Subject: Joint drives for our picking arms

We run small picking arms in our parcel halls and repair them in our own workshop. We need a rotary servo joint module, a motorised robot joint with its controller inside, for wrists and grippers. We expect to take 5,000 a year.

Each joint carries 1.6 kg at the end of a 100 mm link, in any attitude. That means 1.6 N m all day, peaks of 5.5 N m, and 480 rpm unloaded. It bolts to aluminium structure that cools like a plate of 150 x 150 x 3 mm. The arms meet boxes and people, so the joint must yield when pushed and move by hand with the power off. Free play at the output should stay under 20 minutes of arc. It turns endlessly, and must know its output angle at switch-on, however far it was pushed.

The room is 52 mm across and 55 mm long, without plugs, and the limit is 220 g. The fixed link has eight M3 screws on a 41.5 mm circle at the output end; some stations hold the rear instead, by four M3 on 38.5 mm. The driven link has six M4 on 24 mm. Its angle must repeat after a swap, and we can finish its face to suit you. A screw that is too long must not ruin the unit.

Supply is 48 V, ranging from 15 to 60 V, on an XT30 plug, with CAN at 1 Mbit/s on a three-pin GH plug. The supply takes back braking energy, but an emergency stop can cut it at any moment. The halls are dry, with cardboard dust, at -20 to 50 °C.

Our people should be able to change the gears or the electronics with hand tools.

We assume you have the usual drive maker's shop: moulding, casting, presswork, grinding, machining, gear cutting, winding and electronics assembly, with suppliers for sintering, forging, heat treatment, coatings, bearings and magnets.

---

## 5.5 N m inside 52 mm

The payload sets the steady load: 1.6 kg x 9.81 x 0.1 m = 1.57 N m, just inside the 1.6 N m rating. With the axis upright, the same payload tilts the output by 1.57 N m. The 5.5 N m peak sizes teeth, pins and screws.

I try a motor without gears first. A small slotted motor gives about 40 kPa of shear at its air gap for a short peak. In a 52 mm case the gap radius is about 20.6 mm, so the stack must be 5.5 / (2π x 0.0206² x 40,000) = 52 mm long. Half filled with steel, that cylinder weighs about 270 g, against 220 g for the whole joint. A high reduction fails the other way. At 30:1 the rotor's inertia is felt 900 times over at the output, and the joint no longer yields when pushed. One planetary stage of 7.75:1 multiplies it by 60 and needs only 3,720 rpm from the motor for 480 rpm out.

Could the gears sit inside the motor? The ring gear comes out at 36 mm. The stator of a 52 mm case would be about 41 mm, leaving 2.5 mm for yoke, teeth and copper. So the parts stand in line: electronics at the rear, then motor, then gears.

The eight fixed holes set the diameter. Clearance holes of 3.4 mm on 41.5 mm reach 44.9 mm, so I make the case 46 mm, with 0.55 mm of rim outside each hole.

## Motor

With a tenth lost in the gears, the motor gives 1.6 / 7.75 / 0.9 = 0.23 N m steadily and 0.79 N m at peak. I choose an outer rotor, which puts the air gap at the largest radius: a 35 mm stator, a 0.3 mm gap, 1.5 mm magnets and a 1.2 mm steel back ring, 41 mm across. Eighteen slots with twenty poles give 180 small cogging steps a turn. Each tooth takes 34 turns of 0.35 mm wire.

I estimate 0.94 N m at the output per ampere RMS, still to be tested. Rated torque then takes 1.7 A RMS, and the copper loses 3 x 1.7² x 1.1 ohm = 9.5 W cold. For the peak I allow 11 A of amplitude, more than a straight line gives, because teeth and back ring saturate. That is about 200 W into 15 g of copper, or some 35 K a second, so the peak lasts a second or so.

Heat leaves through an aluminium hub that is one piece with the sleeve. A bonded-in hub would add a glue joint to that path.

## Gears, and pins with two jobs

Sun, planets and ring have 12, 34 and 81 teeth of module 0.4, 5 mm wide in the mesh. The planets stand on a 9.4 mm radius, and each pin carries 5.5 / (3 x 0.0094) = 195 N at peak. Contact between sun and planet is 0.418 x √(105 x 206,000 / (5 x 0.71)) = 1,030 MPa, so both are 16MnCr5, hobbed and case-hardened. The ring's hollow flank sees about 430 MPa, and tempered 42CrMo4 is enough. It is broached, pressed into the housing and keyed by a 2 mm pin.

The driven link needs locating. Separate dowels would compete with six M4 threads and three planet pins for the same small face. I let the 4 mm planet pins run through the flange and stand 3 mm proud, so they locate the link too. Their inner seats are blind, so a knock cannot drive them into the rotor.

Two 30 x 37 x 4 bearings carry the output. Side by side they would be 4 mm apart and see 1.57 / 0.004 = 390 N each from the tilt. Placed either side of the planets they are 10.2 mm apart and see 154 N. A picked shim preloads them. The flange and the plate behind the planets are 7075 aluminium; steel would weigh nearly three times as much. Their pin holes are reamed as a pair.

The sun shaft runs in a 4 x 9 x 4 bearing in the stator hub, and its nose floats in a small bearing in the flange. The magnets stand 0.3 mm ahead of the stack, and their pull takes up the end play.

## Knowing the angle at switch-on

One encoder on the rotor leaves several possible output angles. A sensor at the output would need wires past the gears. Instead, a 24-tooth pinion on the rotor's tail drives a 31-tooth idler, and each carries a magnet over its own chip on the one board. The pair of readings repeats every 31 rotor turns. As 31 / 7.75 = 4 whole output turns, the angle stays known however far the joint was pushed. Neighbouring turns differ by 360 / 31 = 11.6° at the idler, while the tooth play and the idler's play on its pin together allow about 4.5°.

## Case, leads and a cut supply

Sleeve, gear housing, front ring and rear cover are turned from 6061 and anodised. Die casting would need tools, and at 5,000 a year the bearing and spigot seats would still have to be turned afterwards. Laminations are stamped; the encoder gears, the lead guide and the jacket are moulded.

The jacket is there because the case gets too hot to touch. It is PA6, 1 mm thick, and four ribs hold it 1 mm off the metal. The ribs grip the rear cover by 0.03 mm a side, and pips on them snap into it and hold when warmth loosens the grip. The jacket's windows leave 1.5 mm round the plugs' openings; whether a fingernail still reaches the CAN plug's latch has to be tried. Both its ends are open, so that either end of the joint can be bolted down. For stations that hold the output end, a 1 mm plastic disc comes in the box. It stands on 1 mm feet over the rear face, held by two polyamide M3 x 5 screws in the rear threads.

In through threads, a long M3 would push on the sleeve at the front and reach the board at the rear. The twelve fixed threads are therefore blind, 3.7 mm deep in a 4.2 mm hole. At the front the solid spigot lies under the hole's floor. At the rear the cover is 2 mm taller than the board needs, which leaves a floor of 2 mm. An M3 driven against it with 1 N m presses with about 2 kN, and the floor shears at π x 2.2 x 2 x 200 = 2.8 kN. A raised land in the cover still meets the bridge's thermal pad.

No cable crosses the joint. Three phase leads and two thermistor leads are solid wire. They stand through the guide like pins, and the board goes over them.

If the emergency stop opens the supply, the controller shorts the windings from 63 V. A 1,500 W clamp can also take the rotor's 0.75 J and the 1.6 kg x 9.81 x 0.1 m = 1.6 J of a payload that drops 100 mm, all by itself, at 97 V at most; the bridge is rated for 100 V. A fall from top to bottom gives 3.1 J, and a payload swung at 480 rpm 0.5 x 1.6 x 5.03² = 20 J more. The clamp isn't shown to take that: it must grow, or the controller must cap the loaded speed. There is no height for an electrolytic capacitor to damp the inrush into the ceramic ones, so the supply needs a precharge and the plug must not be mated live. Can you ensure both? If not, the inlet needs an inrush limiter.

## Together and apart

The stator is bonded on its hub, then come the guide, rotor bearing, rotor and circlip. The gearbox is built and greased as a unit and slides over the sun, held by eight radial M2 screws. Encoder gears, board and cover follow from the rear, and the jacket slides over them last. Once the jacket is pulled off, a damaged gearbox comes off by those eight screws without touching motor or board, and the joint then needs a new zero. Changing the board means opening five soldered leads.

## Check

- Size: 50 mm across the jacket and 49 mm long over the pins, or 53 mm with the rear disc and its screw heads, against 52 mm and 55 mm. Met.
- Mass: the pieces add up to about 211 g. I allow 4 g for the board's small parts and the grease, and 3 g for the rear disc, which makes 218 g against 220 g. Not shown yet, as it rests on my allowance; the switches and sockets below have 2 g left and are still to be weighed. Any excess must come off the sleeve.
- 1.6 N m all day: I estimate 14 W of loss, the case at 76 °C and the winding at 100 °C in 50 °C air. Held still at the worst angle, one phase carries 2.4 A and twice its mean heat; that hot spot has to be worked out. To be tested. The case is too hot to touch, and in free air the joint holds only about 1 N m. The jacket keeps hands off it; its skin temperature and the cooling it costs have to be tested. Where the rear is held, the front ring's face stays bare and hot, and your driven link must cover it with a disc at least 46 mm across. Most of the heat leaves through your structure, which gets nearly as hot beside the joint and needs a guard that lets air through. Will you fit disc and guard?
- 5.5 N m: teeth and pins carry it. The flanks see 1,030 of about 1,500 MPa, the roots 98 / (5 x 0.4) x 4 = 196 of about 430 MPa, and the hardened pins only 195 x 5.6 / (4 x 6.3) = 43 MPa. Held by the rear, each of the four cover screws sees 5.5 / (4 x 0.02) = 69 N, about 39 MPa on its core, where a 10.9 screw bears some 540 MPa in shear. Missed at 15 V: 11 A x 1.1 ohm x √3 = 21 V between lines, even at standstill. Do you need the peak there? It takes a winding of fewer turns and some 200 / 15 = 13 A from the supply, where the controller now allows 7 A. The motor's share is to be tested.
- 480 rpm: needs about 43 V between lines by my torque constant. To be tested at 48 V; missed at the low end of the supply, where 15 V gives about 480 x 15 / 43 = 170 rpm. Do you need full speed there? It takes nearly three times the current.
- Free play: half the tooth play, 0.0275 mm, plus 0.014 mm in the needles gives 15 minutes at 9.4 mm, and nearly 19 with the loosest needles. That leaves 0.006 mm for the scatter of the teeth over both meshes, and their tolerance has to be set. To be tested.
- Any attitude: the tilt puts 154 N on each output bearing. To be tested.
- Endless turning: met, as no stop or cable limits the output.
- Yielding and moving by hand: the ratio allows it; friction is to be tested. There is no brake, so a loaded link falls when power goes. Normally closed switches must then short the phases; room for them on the board is still to be found. At 100 °C the winding's 1.1 ohm become 1.45, and 1.7 A x 1.45 ohm x √6 = 6.0 V between lines, so the link sinks at 480 x 6.0 / 43 = 67 rpm, and a slow hand still moves it. May the payload meet people at that 0.7 m/s? If not, the joint needs a brake.
- Angle at switch-on: the tooth counts give it. The two magnets stand 8.25 mm apart and disturb each other's chips, which calibration must take out. To be tested.
- Link faces: all three patterns met, on 41.5, 38.5 and 24 mm. The output face is level with the fixed ring, so the driven link needs a boss of at most 34 mm. The pins repeat its angle but allow three positions, so a dot on the flange marks the first pin; your link needs a mark at the hole for that pin.
- Long screws: met at both fixed faces, as their threads are blind. An M3 may reach 6.2 mm below the ring's face and 3.7 mm into the rear; a longer one stops on solid metal and its head stands off. Missed at the output: its threads are blind too, but an M4 driven with 3 N m presses with about 3.8 kN, and the 0.7 mm floor shears at π x 3 x 0.7 x 330 = 2.2 kN, with a planet 0.3 mm behind it. These six holes must become 4.3 mm deep instead of 5.1 mm, with 3.2 mm of thread; the floor of 1.5 mm then holds 4.7 kN.
- Supply and CAN: provided for from 15 to 60 V. To be tested, with the -20 °C start.
- Supply cut in motion: shorted windings and clamp are there for it, but the clamp's size or the speed cap must be settled first. To be tested.
- Dust: bearing seals and a 0.15 mm gap shut the gear room. The electronics have no gasket. To be tested.
- Repair: met for the planets and the ring gear, which are changed as a whole gearbox. Missed for the electronics, which need a soldering iron, and for the sun, which is pressed into the rotor and comes out only after the board. The leads must plug into spring sockets, to be tested at 11 A; rotor and sun then change as one spare, with a new encoder pinion.

I have not yet drawn the switches, the sockets, the rear disc and the shallower output holes into the model that follows. All four hold up its release.

design.py (build123d, millimetres) builds the pieces and their assembly, and ends with product, the parts list, where each made piece names the folder of its shop programs. Its other words: bodies: what moves as one, the first standing still; joins: how the copies of a body hold; joints: a tree, each at 0 in the pose drawn; flexible: thin and springy; couples: gears, screws, belts and cables; order: each copy with the way it comes from, and how far; show: about six seconds of the product at work; planet: wheels on a carrier; in_place: wound, tied or threaded where it sits; yearly: how many are made in a year; spec: the ratings, loads, sizes and flows of such a product; drives: what moves each axis; tools: tool points with their payload; harnesses: wires and cables with their ends, holds and runs, cut to length; tolerances: datums, sizes and fits that matter, by piece. Part 1 of 2:

FILE: design.py
"""Quasi-direct-drive servo joint module: outer-rotor motor, 7.75:1 planetary stage, two encoders and driver in one case."""

import math

from build123d import *


# ---------------------------------------------------------------- general
LEAD = 0.3  # lead-in chamfer
EDGE = 0.15  # broken edge
SPIGOT_PLAY = 0.03
GEARBOX_PLAY = 0.06  # the pressed ring gear swells this spigot by up to 0.035
BOND = 0.04  # play of a bonded seat
PRESS = 0.02
M2, M3, M4 = 2, 3, 4
M2_PITCH = 0.4
M2_CLEAR = 2.4
M2_CORE = M2 - M2_PITCH
M3_CORE = 2.5
HEAD_D, HEAD_H = 3.8, 1.2  # ISO 14581 M2
HEAD_CONE_D = M2 + 2 * HEAD_H
PAN_D, PAN_H = 4, 1.6  # ISO 14583 M2
SOCKET_D, SOCKET_ROOT_D, SOCKET_FLUTE_R, SOCKET_DEPTH = 1.75, 1.27, 0.38, 0.65
SHORT_SCREW, MIDDLE_SCREW, LONG_SCREW = 4, 6, 10
SINK_D = 4.6
SUNK = (SINK_D - HEAD_CONE_D) / 2

# ---------------------------------------------------------------- case
CASE_D = 46
COVER_H, SLEEVE_H, BAND_H, RING_T = 7, 32, 4.5, 2.5
LENGTH = COVER_H + SLEEVE_H + BAND_H + RING_T
RING_BORE = 35
RING_PCD = 41.5
RING_HOLES = 8
RING_HOLE_D = 3.4  # ISO 273 clearance for M3
SCREW_ANGLE = 180 / RING_HOLES
RIM_NOTCH_W, RIM_NOTCH_H = 3, 0.4  # where the ring screws' recesses open through the rim
RADIAL_DROP = 3  # radial screws below the sleeve's rim
RADIAL_SINK_D = 4.8
SLEEVE_BORE = 43
NECK_D, NECK_H = 39.6, 3.6  # round the rear carrier bearing
FIXED_THREAD, FIXED_DRILL = 3.7, 4.2  # blind, in the band and the rear cover, so that a long screw ends on solid metal
JACKET_GAP, JACKET_T, JACKET_SHORT, JACKET_ROOM = 1, 1, 0.5, 1.5  # off the case, wall, short of each end face, and round the plugs' windows
JACKET_D = CASE_D + 2 * (JACKET_GAP + JACKET_T)
JACKET_ANGLES, JACKET_RIB_W = (45, 135, 225, 315), 3  # in the sleeve's own frame, clear of both plugs
JACKET_PRESS = 0.06  # of the ribs on the rear cover alone
PIP_D, PIP_H, PIP_PLAY = 2, 0.3, 0.2  # on the jacket's ribs; they snap into the rear cover

# ---------------------------------------------------------------- bearings: bore, outside, width
MAIN_BORE, MAIN_OD, MAIN_W = 30, 37, 4  # 6706
NOSE_BORE, NOSE_OD, NOSE_W = 3, 8, 3  # MR83
HUB_BORE, HUB_OD, HUB_W = 4, 9, 4  # 684
NOSE_SEAT, HUB_SEAT = NOSE_OD - PRESS / 2, HUB_OD - PRESS / 2
SEAL_T, SEAL_GAP, SEAL_GROOVE = 0.2, 0.15, 0.2
MAIN_PROUD = 1  # the output bearing pilots the front ring
PRELOAD_BORE, PRELOAD_D, PRELOAD_T = 30.5, 32, 0.2  # clears the journal's fillet; gauged and picked, 0.1 to 0.6, to preload the output bearings back to back by 0.01 to 0.02
NOSE_DEPTH = 1.4  # centre bearing below the output face

# ---------------------------------------------------------------- planetary stage
MODULE = 0.4
SUN_TEETH, PLANET_TEETH, RING_TEETH = 12, 34, 81
SUN_SHIFT = 0.54
BACKLASH, RING_BACKLASH = 0.01, 0.025  # off the teeth of sun and planets as hardened, and off the ring's, which its press fit closes
GEAR_W, SUN_W = 5, 6
PLANETS = 3
RATIO = 1 + RING_TEETH / SUN_TEETH
PIN_R = MODULE * (RING_TEETH - PLANET_TEETH) / 2
SUN_D = 5.9  # tips shortened to a land of 0.5 module; contact ratio 1.3
CASE_DEPTH = MODULE / 4  # of the sun and the planets
PLANET_D = MODULE * (PLANET_TEETH + 2)
NEEDLES, NEEDLE_D, NEEDLE_L, CAGE_T, CAGE_W = 10, 1, 3.8, 0.6, 4.8
NEEDLE_PLAY = 0.02  # leaves 0.004 to 0.024 with the m6 pin, G2 needles and a JS6 bore
PLANET_BORE = 6 + NEEDLE_PLAY
RING_GEAR_SEAT, RING_GEAR_PRESS = 36, 0.06
RING_GEAR_MOUTH = 36.2  # the ring gear turns freely here, until its keyway has found the key
COLLAR_D, COLLAR_BORE = 36.9, 35  # on the ring gear: the rear 6706's abutment to DIN 5418
BROACH_PILOT_D = MODULE * (RING_TEETH - 2) - 0.04
RIB_BORE = 34.4
KEY_D, KEY_L, KEY_DEPTH, KEY_PLAY, KEY_ANGLE = 2, 4, 0.6, 0.05, 180
THRUST_D, THRUST_T = 8, 0.2  # DIN 988
PLANET_FLOAT = 0.1  # on each side

# ---------------------------------------------------------------- output
OUTPUT_ANGLE = 8  # first pin from the first ring hole
FACE_D, FACE_STEP = 30, 0.6  # level with the front ring: a link seats on a boss of its own, 34 across at most
SHOULDER_D = 32.2
RECESS_CHAMFER = 0.5
OUTPUT_PCD, OUTPUT_HOLES = 24, 6
OUTPUT_SINK_D = 4.3
OUTPUT_THREAD, OUTPUT_DRILL, M4_CORE = 4, 5.1, 3.3  # blind, to keep screws and grit from the gears; the floor of 0.7 is too thin for a long M4, so the holes must become 4.3 deep with 3.2 of thread
MARK_R, MARK_D, MARK_DEPTH = 13.4, 1, 0.3  # a dot beside the first pin
PIN_D, PIN_PROUD = 4, 3
PIN_L = 18
PIN_PRESS, PIN_PLAY = 0.02, 0.02  # in the flange and in the carrier plate
PIN_END_PLAY, REAM_SHORT = 0.1, 0.5  # the plate's blind seats stop the pins; the reamer ends short of their floors
PIN_TIP_D, PIN_TIP_L, SEAT_DRILL = 3.7, 0.6, 3.95  # the ISO 8734 lead-in at the pin's inner end, and the drill that clears it
NOSE_LIP_D = 6.8
POST_OD, POST_ID, POST_ROOM_R, POST_FILLET = 29.4, 17, 8.2, 0.5
POST_H = GEAR_W + 2 * (THRUST_T + PLANET_FLOAT)
POST_ANGLE = 180 / PLANETS
POST_SCREW_R, POST_THREAD, POST_DRILL = 10.9, 4.4, 5.6
REGISTER_D, REGISTER_H, REGISTER_PLAY, REGISTER_GAP = 27.4, 1, 0.01, 0.3  # lips on the posts centre the plate, and end clear of its fillet
PLATE_LIP, PLATE_WEB, PLATE_RECESS_D = 0.8, 2.5, 28
PIN_BOSS_AT, PIN_BOSS_R = 11, 4.6
GREASE_GAP = 0.15  # gap seal between the plate and the rotor's hub, which shuts the gear room

# ---------------------------------------------------------------- motor
SLOTS, POLES = 18, 20
STATOR_D, STATOR_BORE, STATOR_FLAT, YOKE_D = 35, 17, 8, 20.4
TOOTH_W, SHOE_T, SLOT_MOUTH, SLOT_FILLET = 2, 0.8, 1.6, 0.2
SHEET_T, SHEETS = 0.35, 28
STACK_H = SHEET_T * SHEETS
COIL_R0, COIL_R1, COIL_END, COIL_GAP = 10.5, 16.3, 1.5, 0.2
LINK_R0, LINK_R1, LINK_T = 11.8, 15.8, 0.3  # crossovers and star point under the coils
AIR_GAP, MAGNET_T, MAGNET_H, MAGNET_ARC = 0.3, 1.5, 10, 13
MAGNET_BIAS = 0.3  # the magnets stand ahead of the stack, and their pull preloads the rotor bearing
COMB_H, COMB_SLOT_W, COMB_SLOT_L = 2, 4.45, 9  # fingers on the bell space the magnets
ROTOR_D = 41
IRON_BORE = STATOR_D + 2 * (AIR_GAP + MAGNET_T)
BELL_SPIGOT, BELL_RECESS, BELL_WEB, BELL_RECESS_D, BELL_HUB_D = 1.5, 2, 1.2, 36.6, 8
PLATE_BORE = BELL_HUB_D + 2 * GREASE_GAP
BELL_HOLES, BELL_HOLE_D, BELL_HOLE_R = 6, 10, 12
IRON_H = MAGNET_H + BELL_SPIGOT
SEAT_D, KNURL_L = 4.2, 3  # the bell's seat on the sun shaft
JOURNAL_PLAY = 0.004
TAIL_D, TAIL_FLAT, TAIL_GAP = 3, 1.1, 0.2
CLIP_GROOVE_D, CLIP_GROOVE_W, CLIP_T, CLIP_LAND = 3.8, 0.5, 0.4, 0.8  # DIN 471 for a 4 mm shaft
NOSE_CENTRE_D = 2.2
TAIL_CENTRE_D = 1.2
SHIM_BORE, SHIM_D, SHIM_T = 4.1, 6, 1  # picked to leave the inner ring 0.05 of end play at most
SPACER_D, SPACER_BORE = 5.7, 4.05  # from the bell to the rotor bearing's inner ring

# ---------------------------------------------------------------- rear end, in the sleeve's own frame
REAR_TURN = -45
FLOOR_T, BOARD_GAP, BOARD_T, BOARD_ROOM, BULKHEAD_T = 1.2, 4, 1, 5.4, 1.2  # the gap gives the cover's blind threads their depth
MOTOR_BORE, STATOR_SEAT_D, STATOR_SEAT_H = 42.9, 20, 2.4
HUB_LIP_D, HUB_LIP_T, CLIP_ROOM_D, CLIP_ROOM_H = 7.6, 0.6, 10, 2.1
HUB_ROOM_D, HUB_GAP = 13, 0.5
REAR_SPIGOT_D, REAR_ROOM_D, SEAM = 44, 42.2, 0.1
ROOM_FILLET, BOSS_R, BOSS_SHIFT = 1.7, 3.2, 1.2
LOBE_AT, LOBES = 22, ((42, 6.4), (135, 5.6), (225, 5.6), (315, 5.6))  # angle and radius; each has a cover screw and a mounting thread
COVER_SCREW_R, COVER_SCREW_ANGLES = 20, (31, 127, 217, 307)  # the first lobe and its screw are out of step, so the cover fits one way only
MOUNT_PCD, MOUNT_ANGLE, MOUNTS = 38.5, 50, 4
BOARD_D, BOARD_HOLE_D, BOARD_PLAY = 41, 2.2, 0.4
BOARD_SCREW_R, BOARD_SCREW_ANGLES = 17.6, (0, 160, 270)
REAR_THREAD = 4.6
INLET_ANGLE, CAN_ANGLE = 90, 188
CAN_AT, TAB_W, TAB_R, TAB_FILLET = 19.5, 8.2, 22.9, 0.6  # a tab of the board brings the CAN socket out to the skin, and the plug's latch outside it
PLUG_ROOM = 0.3  # in the cover's rim, under the power plug and under the tab
WINDOWS = ((INLET_ANGLE, 11, PLUG_ROOM), (CAN_ANGLE, 9, BOARD_T + PLUG_ROOM))  # angle, width and depth in the cover, for the XT30 and JST GH plugs
INLET_W, INLET_L, INLET_H, INLET_WALL, INLET_DEPTH, INLET_KEY = 10, 9, 5.2, 0.5, 6, 1.2  # XT30PW-M
INLET_EARS, INLET_EAR_W, INLET_EAR_AT, INLET_PITCH = 13.3, 2.3, 3.1, 5
INLET_MOUTH_Y, INLET_PADS_Y, CONTACT_D, CONTACT_LEG_D, CONTACT_HOLE_D = 21.5, 8.4, 2, 1.7, 1.9
INLET_PADS = [(side * INLET_PITCH / 2, INLET_PADS_Y) for side in (1, -1)]
PHASE_PITCH, PHASE_Y = 7.8, -12.6
PHASE_LEADS = [(k * PHASE_PITCH, PHASE_Y) for k in (1, 0, -1)]
SENSOR_AT, SENSOR_D, SENSOR_L, SENSOR_PITCH = (14.2, -5.6), 1.2, 3.4, 2.7
SENSOR_LEADS = [(SENSOR_AT[0], SENSOR_AT[1] + side * SENSOR_PITCH / 2) for side in (1, -1)]
LEAD_HOLE_D, SENSOR_HOLE_D = 4.2, 6
GUIDE_W, GUIDE_END_D, GUIDE_WALL, GUIDE_DROP, GUIDE_LAND = 5.4, 7, 0.8, 3.4, 0.6
GUIDE_SPIGOT, GUIDE_PLAY, GUIDE_TAPER = 0.4, 0.1, 13
PHASE_FUNNEL, SENSOR_FUNNEL = (3.1, 1.3), (2.2, 1)  # mouth and bore
PAD_L, PAD_W, PAD_T, PAD_LAND, BRIDGE_Y = 23, 4, 1, 2, -8.2  # the land lifts the pad to the bridge

# ---------------------------------------------------------------- encoders
CODE_MODULE, PINION_TEETH, IDLER_TEETH, CODE_W = 0.3, 24, 31, 2
CODE_BACKLASH, CODE_DEDENDUM = 0.08, 1.5  # room for heat, damp and the mould's scatter
IDLER_R = CODE_MODULE * (PINION_TEETH + IDLER_TEETH) / 2
CODE_HUB_D, CODE_FILLET, CODE_BOND = 5.4, 0.4, 0.1
CODE_MAGNET_D, CODE_MAGNET_T, CODE_POCKET, CODE_GAP = 4, 1.5, 1, 1.6
CODE_POCKET_D = CODE_MAGNET_D + CODE_BOND
IDLER_BORE, IDLER_PLAY, IDLER_FLOAT, IDLER_ROOM_D, IDLER_ROOM_H = 2.6, 0.2, 0.2, 3.6, 0.8
STUD_D, STUD_L, STUD_HEAD_D, STUD_HEAD_T = 2, 2.2, 3.1, 0.4
STUD_HOLE = 2.8

# ---------------------------------------------------------------- heights above the rear face
Z_BOARD = FLOOR_T + BOARD_GAP
Z_SLEEVE = Z_BOARD + BOARD_T
Z_CODE_MAGNET = Z_SLEEVE + CODE_GAP
Z_CODE_GEAR = Z_CODE_MAGNET + CODE_MAGNET_T - CODE_POCKET
Z_SHAFT = Z_CODE_MAGNET + CODE_MAGNET_T + TAIL_GAP
Z_BULKHEAD = Z_SLEEVE + BOARD_ROOM
Z_MOTOR_FLOOR = Z_BULKHEAD + BULKHEAD_T
Z_HUB_REAR = Z_BULKHEAD + CLIP_ROOM_H + HUB_LIP_T
Z_CLIP = Z_HUB_REAR - SHIM_T - CLIP_T
Z_TAIL = Z_CLIP - CLIP_LAND
Z_STATOR = Z_MOTOR_FLOOR + STATOR_SEAT_H
Z_LEADS = Z_STATOR - COIL_END - LINK_T
Z_MAGNET = Z_STATOR + (STACK_H - MAGNET_H) / 2 + MAGNET_BIAS
Z_BELL = Z_MAGNET + MAGNET_H
Z_HUB_TOP = Z_BELL + BELL_RECESS - HUB_GAP
Z_BAND = COVER_H + SLEEVE_H
Z_RADIAL = Z_BAND - RADIAL_DROP
Z_RING = Z_BAND + BAND_H
Z_MAIN = Z_RING + MAIN_PROUD - MAIN_W
Z_NOSE = LENGTH - NOSE_DEPTH - NOSE_W
Z_FLANGE = Z_MAIN - LEAD
Z_POST = Z_FLANGE - POST_H
Z_GEAR = Z_POST + THRUST_T + PLANET_FLOAT
Z_HOUSING = Z_POST - LEAD - MAIN_W
Z_PLATE = Z_HOUSING - PRELOAD_T - PLATE_LIP
Z_PIN = LENGTH + PIN_PROUD - PIN_L
Z_SUN = Z_GEAR - (SUN_W - GEAR_W) / 2
SPACER_H = Z_BELL + BELL_RECESS - Z_HUB_REAR - HUB_W
COLLAR_H = Z_GEAR - Z_HOUSING - MAIN_W
PLATE_H = Z_POST - Z_PLATE
PLATE_STEP = PLATE_H - REGISTER_H - REGISTER_GAP
SEAT_DEPTH = Z_POST - Z_PIN + PIN_END_PLAY
HOUSING_H = Z_RING - Z_HOUSING
SPIGOT_H = Z_BAND - Z_HOUSING
FLANGE_T = LENGTH - Z_FLANGE
SLEEVE_L = Z_BAND - Z_SLEEVE
SHAFT_L = LENGTH - NOSE_DEPTH - Z_SHAFT
BELL_H = Z_SUN - Z_BELL
STUD_RUN = Z_BULKHEAD - (Z_CODE_GEAR + CODE_POCKET + IDLER_ROOM_H)

# ---------------------------------------------------------------- turned outlines, from below: diameter, height, chamfer
RING_OUTSIDE = [(CASE_D, 0, LEAD), (CASE_D, RING_T, EDGE)]
RING_INSIDE = [(MAIN_OD + BOND, 0, EDGE), (MAIN_OD + BOND, MAIN_PROUD, 0), (RING_BORE, MAIN_PROUD, 0), (RING_BORE, RING_T, LEAD)]

HOUSING_OUTSIDE = [
    (NECK_D, 0, LEAD), (NECK_D, NECK_H, 0),
    (SLEEVE_BORE - GEARBOX_PLAY, NECK_H, LEAD), (SLEEVE_BORE - GEARBOX_PLAY, SPIGOT_H, 0),
    (CASE_D, SPIGOT_H, 0), (CASE_D, HOUSING_H, LEAD),
]
HOUSING_INSIDE = [
    (MAIN_OD - PRESS, 0, LEAD), (MAIN_OD - PRESS, Z_RADIAL - Z_HOUSING - 3 * LEAD, 0),
    (RING_GEAR_MOUTH, Z_RADIAL - Z_HOUSING - 2 * LEAD, 0),
    (RING_GEAR_SEAT, Z_RADIAL - Z_HOUSING - LEAD, 0), (RING_GEAR_SEAT, Z_GEAR + GEAR_W - Z_HOUSING, 0),
    (RIB_BORE, Z_GEAR + GEAR_W - Z_HOUSING, 0), (RIB_BORE, Z_MAIN - Z_HOUSING, 0),
    (MAIN_OD - PRESS, Z_MAIN - Z_HOUSING, 0), (MAIN_OD - PRESS, HOUSING_H, LEAD),
]

RING_GEAR_OUTSIDE = [
    (COLLAR_D, -COLLAR_H, EDGE), (COLLAR_D, 0, 0),
    (RING_GEAR_SEAT + RING_GEAR_PRESS, LEAD, 0), (RING_GEAR_SEAT + RING_GEAR_PRESS, GEAR_W, LEAD),
]
RING_GEAR_INSIDE = [(COLLAR_BORE, -COLLAR_H, EDGE), (COLLAR_BORE, 0, 0), (BROACH_PILOT_D, 0, LEAD), (BROACH_PILOT_D, GEAR_W, LEAD)]

SLEEVE_OUTSIDE = [
    (REAR_SPIGOT_D - SPIGOT_PLAY, 0, LEAD), (REAR_SPIGOT_D - SPIGOT_PLAY, COVER_H - Z_SLEEVE, 0),
    (CASE_D, COVER_H - Z_SLEEVE, 0), (CASE_D, SLEEVE_L, EDGE),
]
SLEEVE_INSIDE = [
    (CLIP_ROOM_D, 0, 0), (CLIP_ROOM_D, BOARD_ROOM + CLIP_ROOM_H, 0),
    (HUB_LIP_D, BOARD_ROOM + CLIP_ROOM_H, 0), (HUB_LIP_D, Z_HUB_REAR - Z_SLEEVE, 0),
    (HUB_SEAT, Z_HUB_REAR - Z_SLEEVE, 0), (HUB_SEAT, Z_HUB_REAR + HUB_W + LEAD - Z_SLEEVE, LEAD),
    (HUB_ROOM_D, Z_HUB_REAR + HUB_W + LEAD - Z_SLEEVE, 0), (HUB_ROOM_D, Z_HUB_TOP - Z_SLEEVE, LEAD),
    (SLEEVE_BORE, Z_HUB_TOP - Z_SLEEVE, 0), (SLEEVE_BORE, SLEEVE_L, LEAD),
]

COVER_OUTSIDE = [(CASE_D, 0, LEAD), (CASE_D, COVER_H - SEAM, 0)]
COVER_INSIDE = [(0, 0, 0), (0, Z_SLEEVE, 0), (REAR_SPIGOT_D, Z_SLEEVE, 0), (REAR_SPIGOT_D, COVER_H - SEAM, EDGE)]

FLANGE_OUTSIDE = [
    (MAIN_BORE + PRESS / 2, 0, LEAD), (MAIN_BORE + PRESS / 2, LEAD + MAIN_W, 0),
    (SHOULDER_D, LEAD + MAIN_W, 0), (SHOULDER_D, FLANGE_T - FACE_STEP, EDGE),
    (FACE_D, FLANGE_T - FACE_STEP, 0), (FACE_D, FLANGE_T, LEAD),
]
FLANGE_INSIDE = [
    (NOSE_LIP_D, 0, 0), (NOSE_LIP_D, FLANGE_T - NOSE_DEPTH - NOSE_W, 0),
    (NOSE_SEAT, FLANGE_T - NOSE_DEPTH - NOSE_W, 0), (NOSE_SEAT, FLANGE_T, RECESS_CHAMFER),
]

PLATE_OUTSIDE = [
    (SHOULDER_D, 0, EDGE), (SHOULDER_D, PLATE_LIP, 0),
    (MAIN_BORE + PRESS / 2, PLATE_LIP, 0), (MAIN_BORE + PRESS / 2, PLATE_STEP, LEAD),
    (REGISTER_D - REGISTER_PLAY, PLATE_STEP, 0), (REGISTER_D - REGISTER_PLAY, PLATE_H, LEAD),
]

BELL_OUTSIDE = [
    (IRON_BORE - BOND, -COMB_H, LEAD), (IRON_BORE - BOND, BELL_SPIGOT, 0),
    (ROTOR_D, BELL_SPIGOT, 0), (ROTOR_D, BELL_RECESS + BELL_WEB, 1),
    (BELL_HUB_D, BELL_RECESS + BELL_WEB, 0.5), (BELL_HUB_D, BELL_H, LEAD),
]
BELL_INSIDE = [(BELL_RECESS_D, -COMB_H, 0), (BELL_RECESS_D, BELL_RECESS, 0), (SEAT_D, BELL_RECESS, 0), (SEAT_D, BELL_H, LEAD)]

SHAFT_OUTSIDE = [
    (TAIL_D, 0, LEAD), (TAIL_D, Z_TAIL - Z_SHAFT, 0),
    (HUB_BORE - JOURNAL_PLAY, Z_TAIL - Z_SHAFT, EDGE), (HUB_BORE - JOURNAL_PLAY, Z_BELL + BELL_RECESS - Z_SHAFT + LEAD, 0),
    (SEAT_D + PRESS, Z_BELL + BELL_RECESS - Z_SHAFT + 2 * LEAD, 0), (SEAT_D + PRESS, Z_SUN - Z_SHAFT, 0),
    (SUN_D, Z_SUN - Z_SHAFT, 0), (SUN_D, Z_SUN + SUN_W - Z_SHAFT, LEAD),
    (NOSE_BORE - JOURNAL_PLAY, Z_SUN + SUN_W - Z_SHAFT, 0), (NOSE_BORE - JOURNAL_PLAY, SHAFT_L, EDGE),
]
CENTRE_SLOPE = 0.5 / math.tan(math.radians(30))  # depth of a 60 degree centre, by its diameter
SHAFT_INSIDE = [(TAIL_CENTRE_D, 0, 0), (0, TAIL_CENTRE_D * CENTRE_SLOPE, 0), (0, SHAFT_L - NOSE_CENTRE_D * CENTRE_SLOPE, 0), (NOSE_CENTRE_D, SHAFT_L, 0)]

STUD_OUTSIDE = [
    (STUD_HEAD_D, -STUD_RUN - STUD_HEAD_T, 0), (STUD_HEAD_D, -STUD_RUN, 0),
    (IDLER_BORE - IDLER_PLAY, -STUD_RUN, 0), (IDLER_BORE - IDLER_PLAY, 0, 0),
    (STUD_D - BOND, 0, 0), (STUD_D - BOND, STUD_L, LEAD),
]


# ---------------------------------------------------------------- sketches
def polar(radius, degrees):
    return (radius * math.cos(math.radians(degrees)), radius * math.sin(math.radians(degrees)))


def wall(diameter, height, edge=0):
    """The outline of a plain cylinder or bore with both edges broken."""
    return [(diameter, 0, edge), (diameter, height, edge)]


def half_section(outside, inside):
    """Half the section of a turned piece, on the XZ plane."""
    corners = outside + inside[::-1]
    with BuildSketch(Plane.XZ) as section:
        Polygon(*[(d / 2, z) for d, z, _ in corners], align=None)
        for d, z, edge in corners:
            if edge:
                chamfer(section.vertices().sort_by_distance((d / 2, z, 0))[0], edge)
    return section.sketch


def tooth_flank(module, teeth, shift, thinned, addendum, dedendum):
    """Radius and half angle of an involute tooth at five places from root to tip."""
    pressure, pitch = math.radians(20), module * teeth / 2
    base, root, tip = pitch * math.cos(pressure), pitch + module * (shift - dedendum), pitch + module * (shift + addendum)
    half = (module * (math.pi / 2 + 2 * shift * math.tan(pressure)) - thinned) / (2 * pitch) + math.tan(pressure) - pressure
    first, last = (math.sqrt(max((r / base) ** 2 - 1, 0)) for r in (root, tip))
    rolls = [first + (last - first) * k / 4 for k in range(5)]
    return root, [(base * math.hypot(1, t), math.degrees(half - t + math.atan(t))) for t in rolls]


def gear_sketch(module, teeth, shift=0, thinned=BACKLASH, addendum=1, dedendum=1.25):
    """A 20 degree spur gear with a tooth on +X."""
    # the roots' fillets are left off
    root, flank = tooth_flank(module, teeth, shift, thinned, addendum, dedendum)
    (foot_r, foot), (tip_r, tip), step = flank[0], flank[-1], 360 / teeth
    with BuildLine() as tooth:
        for side in (-1, 1):
            Spline(*[polar(radius, side * angle) for radius, angle in flank])
            if foot_r > root + 0.001:
                Line(polar(root, side * foot), polar(foot_r, side * foot))
        Line(polar(tip_r, -tip), polar(tip_r, tip))
        Line(polar(root, foot), polar(root, step - foot))
    with BuildSketch() as gear:
        make_face([edge.rotate(Axis.Z, k * step) for k in range(teeth) for edge in tooth.edges()])
    return gear.sketch


def room_sketch(bosses, diameter=REAR_ROOM_D):
    """A pocket, round but for bosses (distance, angle, radius) that stand out from its wall."""
    with BuildSketch() as room:
        with PolarLocations(0, 1, bosses[0][1]):
            Circle(diameter / 2)
        for distance, angle, radius in bosses:
            with PolarLocations(distance, 1, angle):
                Circle(radius, mode=Mode.SUBTRACT)
        fillet([v for v in room.vertices() if abs(math.hypot(v.X, v.Y) - diameter / 2) < 0.001], ROOM_FILLET)
    return room.sketch


def window_sketch(angle, width):
    with BuildSketch() as window:
        with PolarLocations(CASE_D / 2, 1, angle):
            Rectangle(CASE_D / 4, width)
    return window.sketch


def post_sketch():
    """The carrier's three posts, each between two planets."""
    with BuildSketch() as post:
        Circle(POST_OD / 2)
        Circle(POST_ID / 2, mode=Mode.SUBTRACT)
        with PolarLocations(PIN_R, PLANETS):
            Circle(POST_ROOM_R, mode=Mode.SUBTRACT)
        fillet(post.vertices(), POST_FILLET)
    return post.sketch


def comb_slot_sketch():
    """The place of the magnet that lies on +X, between two of the bell's fingers."""
    with BuildSketch() as slot, Locations((IRON_BORE / 2 - LEAD, 0)):
        Rectangle(COMB_SLOT_L, COMB_SLOT_W)
    return slot.sketch


def slot_corners():
    """Corners of the stator slot that lies on +X, from the yoke out past the rim."""
    def on_tooth(radius):
        return polar(radius, 180 / SLOTS - math.degrees(math.asin(TOOTH_W / 2 / radius)))
    shoe = STATOR_D / 2 - SHOE_T
    upper = [on_tooth(YOKE_D / 2), on_tooth(shoe), (shoe + SLOT_FILLET, SLOT_MOUTH / 2), (STATOR_D / 2 + LEAD, SLOT_MOUTH / 2)]
    return [(x, -y) for x, y in upper] + upper[::-1]


def hub_sketch(play=0):
    """The stator's bore with its driving flat; with play, the hub in it."""
    with BuildSketch() as hub:
        Circle((STATOR_BORE - play) / 2)
        with Locations((-STATOR_FLAT + play / 2, 0)):
            Rectangle(STATOR_BORE, STATOR_BORE, align=(Align.MAX, Align.CENTER), mode=Mode.SUBTRACT)
    return hub.sketch


def board_sketch():
    """The board's outline, with the CAN socket's tab, notched for the cover's lobes."""
    with BuildSketch() as board:
        Circle(BOARD_D / 2)
        with PolarLocations(BOARD_D / 2, 1, CAN_ANGLE):
            Rectangle(TAB_W, TAB_W)
        Circle(TAB_R, mode=Mode.INTERSECT)
        fillet(board.vertices().sort_by_distance((*polar(BOARD_D / 2, CAN_ANGLE), 0))[:2], TAB_FILLET)
        for angle, radius in LOBES:
            with Locations(polar(LOBE_AT, angle)):
                Circle(radius + BOARD_PLAY, mode=Mode.SUBTRACT)
    return board.sketch


# ---------------------------------------------------------------- hole patterns
RING_HOLE_SPOTS = [polar(RING_PCD / 2, 360 * k / RING_HOLES) for k in range(RING_HOLES)]
SCREW_ANGLES = [SCREW_ANGLE + 360 * k / RING_HOLES for k in range(RING_HOLES)]
RING_SCREWS = [polar(RING_PCD / 2, angle) for angle in SCREW_ANGLES]
PIN_ANGLES = [360 * k / PLANETS for k in range(PLANETS)]
PINS = [polar(PIN_R, angle) for angle in PIN_ANGLES]
POST_SCREWS = [polar(POST_SCREW_R, POST_ANGLE + angle) for angle in PIN_ANGLES]
OUTPUT_THREADS = [polar(OUTPUT_PCD / 2, 360 * (k + 0.5) / OUTPUT_HOLES) for k in range(OUTPUT_HOLES)]
BELL_WINDOWS = [polar(BELL_HOLE_R, 360 * k / BELL_HOLES) for k in range(BELL_HOLES)]
COVER_SCREWS = [polar(COVER_SCREW_R, angle) for angle in COVER_SCREW_ANGLES]
MOUNT_HOLES = [polar(MOUNT_PCD / 2, MOUNT_ANGLE + 360 * k / MOUNTS) for k in range(MOUNTS)]
BOARD_SCREWS = [polar(BOARD_SCREW_R, angle) for angle in BOARD_SCREW_ANGLES]
SLEEVE_BOSSES = [(COVER_SCREW_R + BOSS_SHIFT, angle, BOSS_R) for angle in COVER_SCREW_ANGLES]
SLEEVE_BOSSES += [(BOARD_SCREW_R + BOSS_SHIFT, angle, BOSS_R) for angle in BOARD_SCREW_ANGLES]
COVER_LOBES = [(LOBE_AT, angle, radius) for angle, radius in LOBES]
PIN_BOSSES = [(PIN_BOSS_AT, angle, PIN_BOSS_R) for angle in PIN_ANGLES]
UP = (Align.CENTER, Align.CENTER, Align.MIN)
FLIP = Rot(180, 0, 0)


def from_above(spots, z):
    return [Pos(x, y, z) for x, y in spots]


def from_below(spots, z):
    return [Pos(x, y, z) * FLIP for x, y in spots]


def seal_places(width, *heights):
    return [Pos(0, 0, z + rise) for z in heights for rise in (SEAL_T, width - 2 * SEAL_T)]


def from_outside(angles, radius, z):
    return [Rot(0, 0, angle) * Pos(radius, 0, z) * Rot(0, 90, 0) for angle in angles]


# ---------------------------------------------------------------- case
def make_front_ring():
    with BuildPart() as ring:
        revolve(half_section(RING_OUTSIDE, RING_INSIDE))
        with Locations(*from_above(RING_HOLE_SPOTS, RING_T)):
            Hole(RING_HOLE_D / 2)
        with Locations(*from_above(RING_SCREWS, RING_T)):
            CounterSinkHole(M2_CLEAR / 2, SINK_D / 2, counter_sink_angle=90)
        with BuildSketch(Plane.XY.offset(RING_T)), PolarLocations(CASE_D / 2, RING_HOLES, SCREW_ANGLE):
            Rectangle(CASE_D - RING_PCD, RIM_NOTCH_W)
        extrude(amount=-RIM_NOTCH_H, mode=Mode.SUBTRACT)
    return ring.part


def make_gear_housing():
    with BuildPart() as housing:
        revolve(half_section(HOUSING_OUTSIDE, HOUSING_INSIDE))
        for spots, thread, core in ((RING_HOLE_SPOTS, M3, M3_CORE), (RING_SCREWS, M2, M2_CORE)):
            with Locations(*from_above(spots, HOUSING_H)):
                Hole(thread / 2, FIXED_THREAD)
                Hole(core / 2, FIXED_DRILL)
        for angles, size in ((SCREW_ANGLES, M2), ([KEY_ANGLE], KEY_D)):
            with Locations(*from_outside(angles, RIB_BORE / 2, Z_RADIAL - Z_HOUSING)):
                Cylinder(size / 2, (CASE_D - RIB_BORE) / 2, align=UP, mode=Mode.SUBTRACT)
    return housing.part


def make_sleeve():
    floor, seat, top = (z - Z_SLEEVE for z in (Z_MOTOR_FLOOR, Z_STATOR, Z_HUB_TOP))
    with BuildPart() as sleeve:
        revolve(half_section(SLEEVE_OUTSIDE, SLEEVE_INSIDE))
        with Locations((0, 0, floor)):  # the motor's room
            Cylinder(MOTOR_BORE / 2, top - floor, align=UP, mode=Mode.SUBTRACT)
            Cylinder(STATOR_SEAT_D / 2, STATOR_SEAT_H, align=UP)
        extrude(Pos(0, 0, seat) * hub_sketch(BOND), amount=top - seat)  # stator hub
        revolve(half_section(SLEEVE_INSIDE[:7] + [(HUB_ROOM_D, top, 0)], wall(0, top)), mode=Mode.SUBTRACT)
        chamfer([e for e in sleeve.edges().filter_by_position(Axis.Z, top - 0.01, top + 0.01) if e.length < math.pi * STATOR_BORE], LEAD)
        extrude(room_sketch(SLEEVE_BOSSES), amount=BOARD_ROOM, mode=Mode.SUBTRACT)  # the board's room
        for angle, width, _ in WINDOWS:
            extrude(window_sketch(angle, width), amount=BOARD_ROOM, mode=Mode.SUBTRACT)
        for spots, size in ((PHASE_LEADS, LEAD_HOLE_D), ([SENSOR_AT], SENSOR_HOLE_D)):
            with Locations(*from_above(spots, BOARD_ROOM)):
                Cylinder(size / 2, BULKHEAD_T, align=UP, mode=Mode.SUBTRACT)
        with Locations(*COVER_SCREWS, *BOARD_SCREWS):
            Cylinder(M2 / 2, REAR_THREAD, align=UP, mode=Mode.SUBTRACT)
            Cylinder(M2_CORE / 2, floor, align=UP, mode=Mode.SUBTRACT)
        with Locations((IDLER_R, 0, BOARD_ROOM)):
            Cylinder(STUD_D / 2, STUD_HOLE, align=UP, mode=Mode.SUBTRACT)
        with Locations(*from_outside(SCREW_ANGLES, CASE_D / 2, SLEEVE_L - RADIAL_DROP)):
            CounterSinkHole(M2_CLEAR / 2, RADIAL_SINK_D / 2, depth=CASE_D - SLEEVE_BORE, counter_sink_angle=90)
    return sleeve.part


def make_rear_cover():
    with BuildPart() as cover:
        revolve(half_section(COVER_OUTSIDE, COVER_INSIDE))
        extrude(Pos(0, 0, FLOOR_T) * room_sketch(COVER_LOBES), amount=COVER_H, mode=Mode.SUBTRACT)
        with Locations((0, BRIDGE_Y, FLOOR_T)):  # land for the thermal pad
            Box(PAD_L, PAD_W, PAD_LAND, align=UP)
        with Locations(*from_outside(JACKET_ANGLES, CASE_D / 2 - PIP_H - PIP_PLAY, COVER_H / 2)):
            Cylinder(PIP_D / 2 + PIP_PLAY, 2 * (PIP_H + PIP_PLAY), align=UP, mode=Mode.SUBTRACT)
        for angle, width, depth in WINDOWS:
            extrude(Pos(0, 0, Z_SLEEVE - depth) * window_sketch(angle, width), amount=COVER_H, mode=Mode.SUBTRACT)
        with Locations(*from_below(MOUNT_HOLES, 0)):
            Hole(M3 / 2, FIXED_THREAD)
            Hole(M3_CORE / 2, FIXED_DRILL)
        with Locations(*from_below(COVER_SCREWS, 0)):
            CounterSinkHole(M2_CLEAR / 2, SINK_D / 2, counter_sink_angle=90)
    return cover.part


def make_jacket():
    """Keeps hands off the hot case; it stands on four ribs and is open at both ends."""
    with BuildPart() as jacket:
        with BuildSketch(Plane.XY.offset(JACKET_SHORT)):
            Circle(JACKET_D / 2)
            Circle(JACKET_D / 2 - JACKET_T, mode=Mode.SUBTRACT)
            with PolarLocations((CASE_D + JACKET_GAP) / 2, len(JACKET_ANGLES), JACKET_ANGLES[0]):
                Rectangle(JACKET_GAP + JACKET_T, JACKET_RIB_W)
            Circle(CASE_D / 2, mode=Mode.SUBTRACT)
        extrude(amount=LENGTH - 2 * JACKET_SHORT)
        with BuildSketch(Plane.XY.offset(JACKET_SHORT)):  # the ribs' grip on the rear cover
            with PolarLocations(CASE_D / 2, len(JACKET_ANGLES), JACKET_ANGLES[0]):
                Rectangle(JACKET_GAP, JACKET_RIB_W)
            Circle((CASE_D - JACKET_PRESS) / 2, mode=Mode.SUBTRACT)
        extrude(amount=COVER_H - SEAM / 2 - JACKET_SHORT)
        for angle, width, depth in WINDOWS:
            window = Pos(0, 0, Z_SLEEVE - depth - JACKET_ROOM) * window_sketch(angle, width + 2 * JACKET_ROOM)
            extrude(window, amount=BOARD_ROOM + depth + 2 * JACKET_ROOM, mode=Mode.SUBTRACT)
        with Locations(*from_outside(JACKET_ANGLES, CASE_D / 2 - PIP_H, COVER_H / 2)):
            Cone(PIP_D / 2 - PIP_H, PIP_D / 2 + PIP_H, 2 * PIP_H, align=UP)
    return jacket.part


# ---------------------------------------------------------------- reducer
def make_output_flange():
    with BuildPart() as flange:
        revolve(half_section(FLANGE_OUTSIDE, FLANGE_INSIDE))
        with Locations(*from_above(OUTPUT_THREADS, FLANGE_T)):
            CounterSinkHole(M4 / 2, OUTPUT_SINK_D / 2, depth=OUTPUT_THREAD, counter_sink_angle=90)
            Hole(M4_CORE / 2, OUTPUT_DRILL)
        with Locations(*from_above(PINS, FLANGE_T)):  # press fit for ISO 8734 pins, 4 m6
            CounterSinkHole((PIN_D - PIN_PRESS) / 2, OUTPUT_SINK_D / 2, counter_sink_angle=90)
        with Locations(*from_above([polar(MARK_R, PIN_ANGLES[0])], FLANGE_T)):
            Hole(MARK_D / 2, MARK_DEPTH)
        extrude(post_sketch(), amount=-POST_H - REGISTER_H)
        with Locations((0, 0, -POST_H - REGISTER_H)):
            Cylinder(REGISTER_D / 2, REGISTER_H, align=UP, mode=Mode.SUBTRACT)
        with Locations(*from_above(POST_SCREWS, -POST_H)):
            Cylinder(M2 / 2, POST_THREAD, align=UP, mode=Mode.SUBTRACT)
            Cylinder(M2_CORE / 2, POST_DRILL, align=UP, mode=Mode.SUBTRACT)
    return flange.part


def make_carrier_plate():
    with BuildPart() as plate:
        revolve(half_section(PLATE_OUTSIDE, wall(PLATE_BORE, PLATE_H)))
        extrude(room_sketch(PIN_BOSSES, PLATE_RECESS_D), amount=PLATE_H - PLATE_WEB, mode=Mode.SUBTRACT)
        with Locations(*from_below([(0, 0)], PLATE_H - PLATE_WEB)):
            CounterSinkHole(PLATE_BORE / 2, PLATE_BORE / 2 + LEAD, counter_sink_angle=90)
        with Locations(*from_above(PINS, PLATE_H)):
            CounterSinkHole((PIN_D + PIN_PLAY) / 2, PIN_D / 2 + LEAD, depth=SEAT_DEPTH - REAM_SHORT, counter_sink_angle=90)
            Hole(SEAT_DRILL / 2, SEAT_DEPTH)
        with Locations(*from_below(POST_SCREWS, PLATE_H - PLATE_WEB)):
            CounterSinkHole(M2_CLEAR / 2, SINK_D / 2, counter_sink_angle=90)
    return plate.part


def ring_gear_bore():
    """The room inside the ring gear: an outer gear whose teeth are the ring's gaps."""
    return gear_sketch(MODULE, RING_TEETH, thinned=-RING_BACKLASH, addendum=1.25, dedendum=1)


def make_ring_gear():
    with BuildPart() as gear:
        revolve(half_section(RING_GEAR_OUTSIDE, RING_GEAR_INSIDE))
        with Locations((0, 0, -COLLAR_H)), PolarLocations(RING_GEAR_SEAT / 2, 1, KEY_ANGLE):
            Box(2 * KEY_DEPTH, KEY_D + KEY_PLAY, COLLAR_H + GEAR_W, align=UP, mode=Mode.SUBTRACT)
        extrude(ring_gear_bore(), amount=GEAR_W, mode=Mode.SUBTRACT)
    return gear.part


def make_planet_gear():
    with BuildPart() as planet:
        revolve(half_section(wall(PLANET_D + 2 * LEAD, GEAR_W, 2 * LEAD), wall(PLANET_BORE, GEAR_W, LEAD)))  # its edges chamfer the teeth's ends
        extrude(gear_sketch(MODULE, PLANET_TEETH), amount=GEAR_W, mode=Mode.INTERSECT)
    return planet.part


def make_sun_shaft():
    with BuildPart() as shaft:
        revolve(half_section(SHAFT_OUTSIDE, SHAFT_INSIDE))
        with BuildSketch(Plane.XY.offset(Z_SUN - Z_SHAFT)):  # the gaps between the teeth
            Circle(SUN_D)
            add(gear_sketch(MODULE, SUN_TEETH, SUN_SHIFT), mode=Mode.SUBTRACT)
        extrude(amount=SUN_W, mode=Mode.SUBTRACT)
        with BuildSketch(Plane.XY.offset(Z_CLIP - Z_SHAFT)):
            Circle(HUB_BORE)
            Circle(CLIP_GROOVE_D / 2, mode=Mode.SUBTRACT)
        extrude(amount=CLIP_GROOVE_W, mode=Mode.SUBTRACT)
        with Locations((TAIL_FLAT + TAIL_D / 2, 0)):  # drives the encoder pinion
            Box(TAIL_D, TAIL_D, Z_TAIL - Z_SHAFT, align=UP, mode=Mode.SUBTRACT)
    return shaft.part


# ---------------------------------------------------------------- motor
def make_rotor_bell():
    with BuildPart() as bell:
        revolve(half_section(BELL_OUTSIDE, BELL_INSIDE))
        with Locations(*BELL_WINDOWS):
            Hole(BELL_HOLE_D / 2)
        with BuildSketch(), PolarLocations(0, POLES):
            add(comb_slot_sketch())
        extrude(amount=-COMB_H, mode=Mode.SUBTRACT)
    return bell.part


def make_rotor_back_iron():
    with BuildPart() as iron:
        revolve(half_section(wall(ROTOR_D, IRON_H, EDGE), wall(IRON_BORE, IRON_H, EDGE)))
    return iron.part


def make_rotor_magnet():
    with BuildPart() as magnet:
        revolve(half_section(wall(IRON_BORE - BOND, MAGNET_H), wall(STATOR_D + 2 * AIR_GAP, MAGNET_H)), revolution_arc=MAGNET_ARC)
    return magnet.part


def make_stator_lamination():
    with BuildSketch() as slot:
        Polygon(*slot_corners(), align=None)
        fillet([v for v in slot.vertices() if v.X < STATOR_D / 2], SLOT_FILLET)
    with BuildPart() as lamination:
        with BuildSketch():
            Circle(STATOR_D / 2)
            add(hub_sketch(), mode=Mode.SUBTRACT)
            with PolarLocations(0, SLOTS):
                add(slot.sketch, mode=Mode.SUBTRACT)
        extrude(amount=SHEET_T)
    return lamination.part


def make_stator_winding():
    """A coil on each tooth, joined underneath by the crossovers and the star point."""
    # turns, varnish and the 0.15 epoxy coat that insulates the teeth are one solid
    with BuildPart() as coil:
        for radius in (COIL_R0, COIL_R1):
            width = 2 * radius * math.tan(math.pi / SLOTS) - COIL_GAP
            with BuildSketch(Plane.YZ.offset(radius)), Locations((0, STACK_H / 2)):
                RectangleRounded(width, STACK_H + 2 * COIL_END, COIL_END)
        loft(ruled=True)
        Box(STATOR_D, TOOTH_W + BOND, STACK_H, align=UP, mode=Mode.SUBTRACT)
    with BuildPart() as winding:
        with BuildSketch(Plane.XY.offset(-COIL_END)):
            Circle(LINK_R1)
            Circle(LINK_R0, mode=Mode.SUBTRACT)
        extrude(amount=LINK_T, both=True)
        with PolarLocations(0, SLOTS, 180 / SLOTS):
            add(coil.part)
    return winding.part


def make_bearing_spacer():
    with BuildPart() as spacer:
        revolve(half_section(wall(SPACER_D, SPACER_H, EDGE), wall(SPACER_BORE, SPACER_H, LEAD)))
    return spacer.part


def lead_funnels():
    """The ways of the five leads through their guide."""
    with BuildPart() as funnels:
        for spots, (mouth, bore) in ((PHASE_LEADS, PHASE_FUNNEL), (SENSOR_LEADS, SENSOR_FUNNEL)):
            with Locations(*from_above(spots, -GUIDE_DROP)):
                Cylinder(bore / 2, GUIDE_LAND, align=UP)
            with Locations(*from_above(spots, GUIDE_LAND - GUIDE_DROP)):
                Cone(bore / 2, mouth / 2, GUIDE_DROP + GUIDE_SPIGOT - GUIDE_LAND, align=UP)
    return funnels.part


def make_lead_guide():
    """Plugs the bulkhead's holes, and holds the stiff leads in line with their holes in the board."""
    with BuildPart() as guide:
        with BuildSketch():
            for start, end in ((PHASE_LEADS[-1], PHASE_LEADS[0]), (PHASE_LEADS[0], SENSOR_AT)):
                SlotCenterPoint((Vector(start) + Vector(end)) / 2, end, GUIDE_W)
            with Locations(SENSOR_AT):
                Circle(GUIDE_END_D / 2)
        extrude(amount=-GUIDE_WALL)
        for spots, size in ((PHASE_LEADS, LEAD_HOLE_D), ([SENSOR_AT], SENSOR_HOLE_D)):
            with Locations(*spots):
                Cylinder((size - GUIDE_PLAY) / 2, GUIDE_SPIGOT, align=UP)
        with BuildSketch(Plane.XY.offset(-GUIDE_DROP)):
            with Locations(*PHASE_LEADS):
                Circle(PHASE_FUNNEL[1] / 2 + GUIDE_WALL)
            with Locations(SENSOR_AT):
                SlotCenterToCenter(SENSOR_PITCH, SENSOR_FUNNEL[1] + 2 * GUIDE_WALL, rotation=90)
        extrude(amount=GUIDE_DROP - GUIDE_WALL, taper=-GUIDE_TAPER)
        add(lead_funnels(), mode=Mode.SUBTRACT)
    return guide.part


def make_thermistor():
    with BuildPart() as bead:
        Box(SENSOR_D, SENSOR_L, SENSOR_D, align=UP)
        fillet(bead.edges(), SENSOR_D / 4)
    return bead.part


# ---------------------------------------------------------------- encoders and driver
def make_encoder_pinion():
    with BuildPart() as pinion:
        extrude(gear_sketch(CODE_MODULE, PINION_TEETH, thinned=CODE_BACKLASH, dedendum=CODE_DEDENDUM), amount=CODE_W)
        Cylinder(CODE_HUB_D / 2, Z_TAIL - Z_CODE_GEAR, align=UP)
        fillet(pinion.edges().filter_by(GeomType.CIRCLE).sort_by(Axis.Z)[0], CODE_FILLET)
        with BuildSketch():
            Circle((TAIL_D + CODE_BOND) / 2)
            with Locations((TAIL_FLAT + CODE_BOND / 2, 0)):
                Rectangle(TAIL_D, TAIL_D, align=(Align.MIN, Align.CENTER), mode=Mode.SUBTRACT)
        extrude(amount=Z_TAIL - Z_CODE_GEAR, mode=Mode.SUBTRACT)
        Cylinder(CODE_POCKET_D / 2, CODE_POCKET, align=UP, mode=Mode.SUBTRACT)
    return pinion.part


def make_encoder_idler():
    with BuildPart() as idler:
        extrude(gear_sketch(CODE_MODULE, IDLER_TEETH, thinned=CODE_BACKLASH, dedendum=CODE_DEDENDUM), amount=CODE_W)
        Cylinder(CODE_HUB_D / 2, Z_BULKHEAD - IDLER_FLOAT - Z_CODE_GEAR, align=UP)
        fillet(idler.edges().filter_by(GeomType.CIRCLE).sort_by(Axis.Z)[0], CODE_FILLET)
        Hole(IDLER_BORE / 2)
        Cylinder(IDLER_ROOM_D / 2, CODE_POCKET + IDLER_ROOM_H, align=UP, mode=Mode.SUBTRACT)
        Cylinder(CODE_POCKET_D / 2, CODE_POCKET, align=UP, mode=Mode.SUBTRACT)
    return idler.part


def make_idler_pin():
    with BuildPart() as pin:
        revolve(half_section(STUD_OUTSIDE, [(0, -STUD_RUN - STUD_HEAD_T, 0), (0, STUD_L, 0)]))
    return pin.part


def make_driver_board():
    # the bare board, without its small holes
    with BuildPart() as board:
        extrude(board_sketch(), amount=BOARD_T)
        with Locations(*BOARD_SCREWS):
            Hole(BOARD_HOLE_D / 2)
        with Locations(*INLET_PADS):
            Hole(CONTACT_HOLE_D / 2)
    return board.part


# ---------------------------------------------------------------- standard parts
def make_bearing_outer(bore, outside, width):
    pitch, section = (bore + outside) / 2, (outside - bore) / 2
    with BuildPart() as ring:
        revolve(half_section(wall(outside, width, 0.2), wall(pitch + 0.4 * section, width)))
        with Locations((0, 0, width / 2)):
            Torus(pitch / 2, 0.27 * section, mode=Mode.SUBTRACT)
        with Locations(*seal_places(width, 0)):
            add(make_bearing_seal(bore, outside), mode=Mode.SUBTRACT)
    return ring.part


def make_bearing_seal(bore, outside):
    pitch, section = (bore + outside) / 2, (outside - bore) / 2
    with BuildPart() as seal:
        Cylinder(pitch / 2 + 0.2 * section + SEAL_GROOVE, SEAL_T, align=UP)
        Hole(pitch / 2 - 0.2 * section + SEAL_GAP)
    return seal.part


def make_bearing_inner(bore, outside, width):
    # the inner ring carries the balls, with no cage
    pitch, section = (bore + outside) / 2, (outside - bore) / 2
    with BuildPart() as ring:
        revolve(half_section(wall(pitch - 0.4 * section, width), wall(bore, width, 0.2)))
        with Locations((0, 0, width / 2)), PolarLocations(pitch / 2, round(math.pi * pitch / section)):
            Sphere(0.26 * section)
    return ring.part


def make_needle_set():
    # cage and needles are one solid
    middle = (PIN_D + PLANET_BORE) / 4
    with BuildPart() as needles:
        Cylinder(middle + CAGE_T / 2, CAGE_W)
        Hole(middle - CAGE_T / 2)
        with PolarLocations(middle, NEEDLES):
            Cylinder(NEEDLE_D / 2, NEEDLE_L)
    return needles.part


def make_dowel(diameter, length):
    with BuildPart() as dowel:
        Cylinder(diameter / 2, length, align=UP)
        chamfer(dowel.edges().filter_by(GeomType.CIRCLE), 0.2)
    return dowel.part


def make_planet_pin():
    with BuildPart() as pin:
        revolve(half_section([(PIN_TIP_D, 0, 0), (PIN_D, PIN_TIP_L, 0), (PIN_D, PIN_L, 0.2)], wall(0, PIN_L)))
    return pin.part


def make_shim(outside, thickness, bore=SHIM_BORE):
    with BuildPart() as shim:
        Cylinder(outside / 2, thickness, align=UP)
        Hole(bore / 2)
    return shim.part

def make_circlip():
    """DIN 471, 4 x 0.4."""
    inner, back, lug, lug_w, gap, eye = CLIP_GROOVE_D / 2, 0.9, 2.2, 1.7, 0.8, 1
    across = (gap + lug_w) / 2
    with BuildPart() as clip:
        with BuildSketch():
            with Locations((0, 0.2 * back)):
                Circle(inner + 0.8 * back)
            with Locations((-across, -0.6 * inner), (across, -0.6 * inner)):
                Rectangle(lug_w, inner + lug, align=(Align.CENTER, Align.MAX))
            Circle(inner + lug, mode=Mode.INTERSECT)
            Circle(inner, mode=Mode.SUBTRACT)
            Rectangle(gap, inner + 2 * lug, align=(Align.CENTER, Align.MAX), mode=Mode.SUBTRACT)
            with Locations((-across, -inner - eye), (across, -inner - eye)):
                Circle(eye / 2, mode=Mode.SUBTRACT)
        extrude(amount=CLIP_T)
    return clip.part


def socket_sketch():
    """ISO 10664 six-lobe socket, size 6."""
    with BuildSketch() as socket:
        Circle(SOCKET_D / 2)
        with PolarLocations(SOCKET_ROOT_D / 2 + SOCKET_FLUTE_R, 6):
            Circle(SOCKET_FLUTE_R, mode=Mode.SUBTRACT)
    return socket.sketch


def make_countersunk_screw(length):
    """ISO 14581, M2; the head's top lies on z = 0."""
    rim = (HEAD_CONE_D - HEAD_D) / 2
    with BuildPart() as screw:
        revolve(half_section([(M2, -length, 0.2), (M2, -HEAD_H, 0), (HEAD_D, -rim, 0), (HEAD_D, 0, 0.1)], [(0, -length, 0), (0, 0, 0)]))
        extrude(socket_sketch(), amount=-SOCKET_DEPTH, mode=Mode.SUBTRACT)
    return screw.part


def make_board_screw():
    """ISO 14583, M2 x 4."""
    with BuildPart() as screw:
        Cylinder(PAN_D / 2, PAN_H, align=UP)
        fillet(screw.edges().sort_by(Axis.Z)[-1], PAN_H / 2)
        revolve(half_section([(M2, -SHORT_SCREW, 0.2), (M2, 0, 0)], [(0, -SHORT_SCREW, 0), (0, 0, 0)]))
        extrude(Pos(0, 0, PAN_H) * socket_sketch(), amount=-SOCKET_DEPTH, mode=Mode.SUBTRACT)
    return screw.part


def make_power_socket():
    """The shell of an XT30PW-M; its mouth lies on y = 0 and looks along +Y."""
    with BuildPart() as socket:
        with Locations((0, -INLET_L / 2)):
            Box(INLET_W, INLET_L, INLET_H, align=UP)
        with BuildSketch(), Locations((0, -INLET_EAR_AT)):
            SlotOverall(INLET_EARS, INLET_EAR_W)
        extrude(amount=INLET_H / 2)
        with BuildSketch(Plane.XZ) as mouth, Locations((0, INLET_H / 2)):
            Rectangle(INLET_W - 2 * INLET_WALL, INLET_H - 2 * INLET_WALL)
            chamfer(mouth.vertices().group_by(Axis.X)[-1], INLET_KEY)
        extrude(amount=INLET_DEPTH, mode=Mode.SUBTRACT)
        with BuildSketch(Plane.XZ), Locations((-INLET_PITCH / 2, INLET_H / 2), (INLET_PITCH / 2, INLET_H / 2)):
            Circle(CONTACT_D / 2)
        extrude(amount=INLET_L, mode=Mode.SUBTRACT)
    return socket.part


def make_power_contact():
    """A pin of the XT30PW-M; its leg stands at the origin."""
    with BuildPart() as contact:
        with BuildSketch(Plane.XZ.offset(CONTACT_D / 2)), Locations((0, INLET_H / 2)):
            Circle(CONTACT_D / 2)
        extrude(amount=INLET_PADS_Y - INLET_MOUTH_Y)
        fillet(contact.edges().filter_by(GeomType.CIRCLE).sort_by(Axis.Y)[-1], CONTACT_D / 3)
        with Locations((0, 0, -BOARD_T)):
            Cylinder(CONTACT_LEG_D / 2, BOARD_T + INLET_H / 2, align=UP)
    return contact.part


def make_thermal_pad():
    """As it sits between the bridge and the cover, squeezed by a fifth."""
    with BuildPart() as pad:
        with BuildSketch():
            RectangleRounded(PAD_L, PAD_W, PAD_T)
        extrude(amount=PAD_T)
    return pad.part


PLANET_RATIO = -RING_TEETH / PLANET_TEETH
IDLER_RATIO = -PINION_TEETH / IDLER_TEETH
ROTOR_ANGLE = 180 / SUN_TEETH + RATIO * OUTPUT_ANGLE
REAR, CARRIER, ROTOR = Rot(0, 0, REAR_TURN), Rot(0, 0, OUTPUT_ANGLE), Rot(0, 0, ROTOR_ANGLE)
PLANET_PLACES = [CARRIER * Rot(0, 0, angle) * Pos(PIN_R, 0, 0) * Rot(0, 0, PLANET_RATIO * OUTPUT_ANGLE) for angle in PIN_ANGLES]
IDLER = REAR * Pos(IDLER_R, 0, 0) * Rot(0, 0, IDLER_RATIO * (ROTOR_ANGLE - REAR_TURN))

if __name__ == "__main__":
    main_outer, main_inner = make_bearing_outer(MAIN_BORE, MAIN_OD, MAIN_W), make_bearing_inner(MAIN_BORE, MAIN_OD, MAIN_W)
    hub_outer, hub_inner = make_bearing_outer(HUB_BORE, HUB_OD, HUB_W), make_bearing_inner(HUB_BORE, HUB_OD, HUB_W)
    nose_outer, nose_inner = make_bearing_outer(NOSE_BORE, NOSE_OD, NOSE_W), make_bearing_inner(NOSE_BORE, NOSE_OD, NOSE_W)
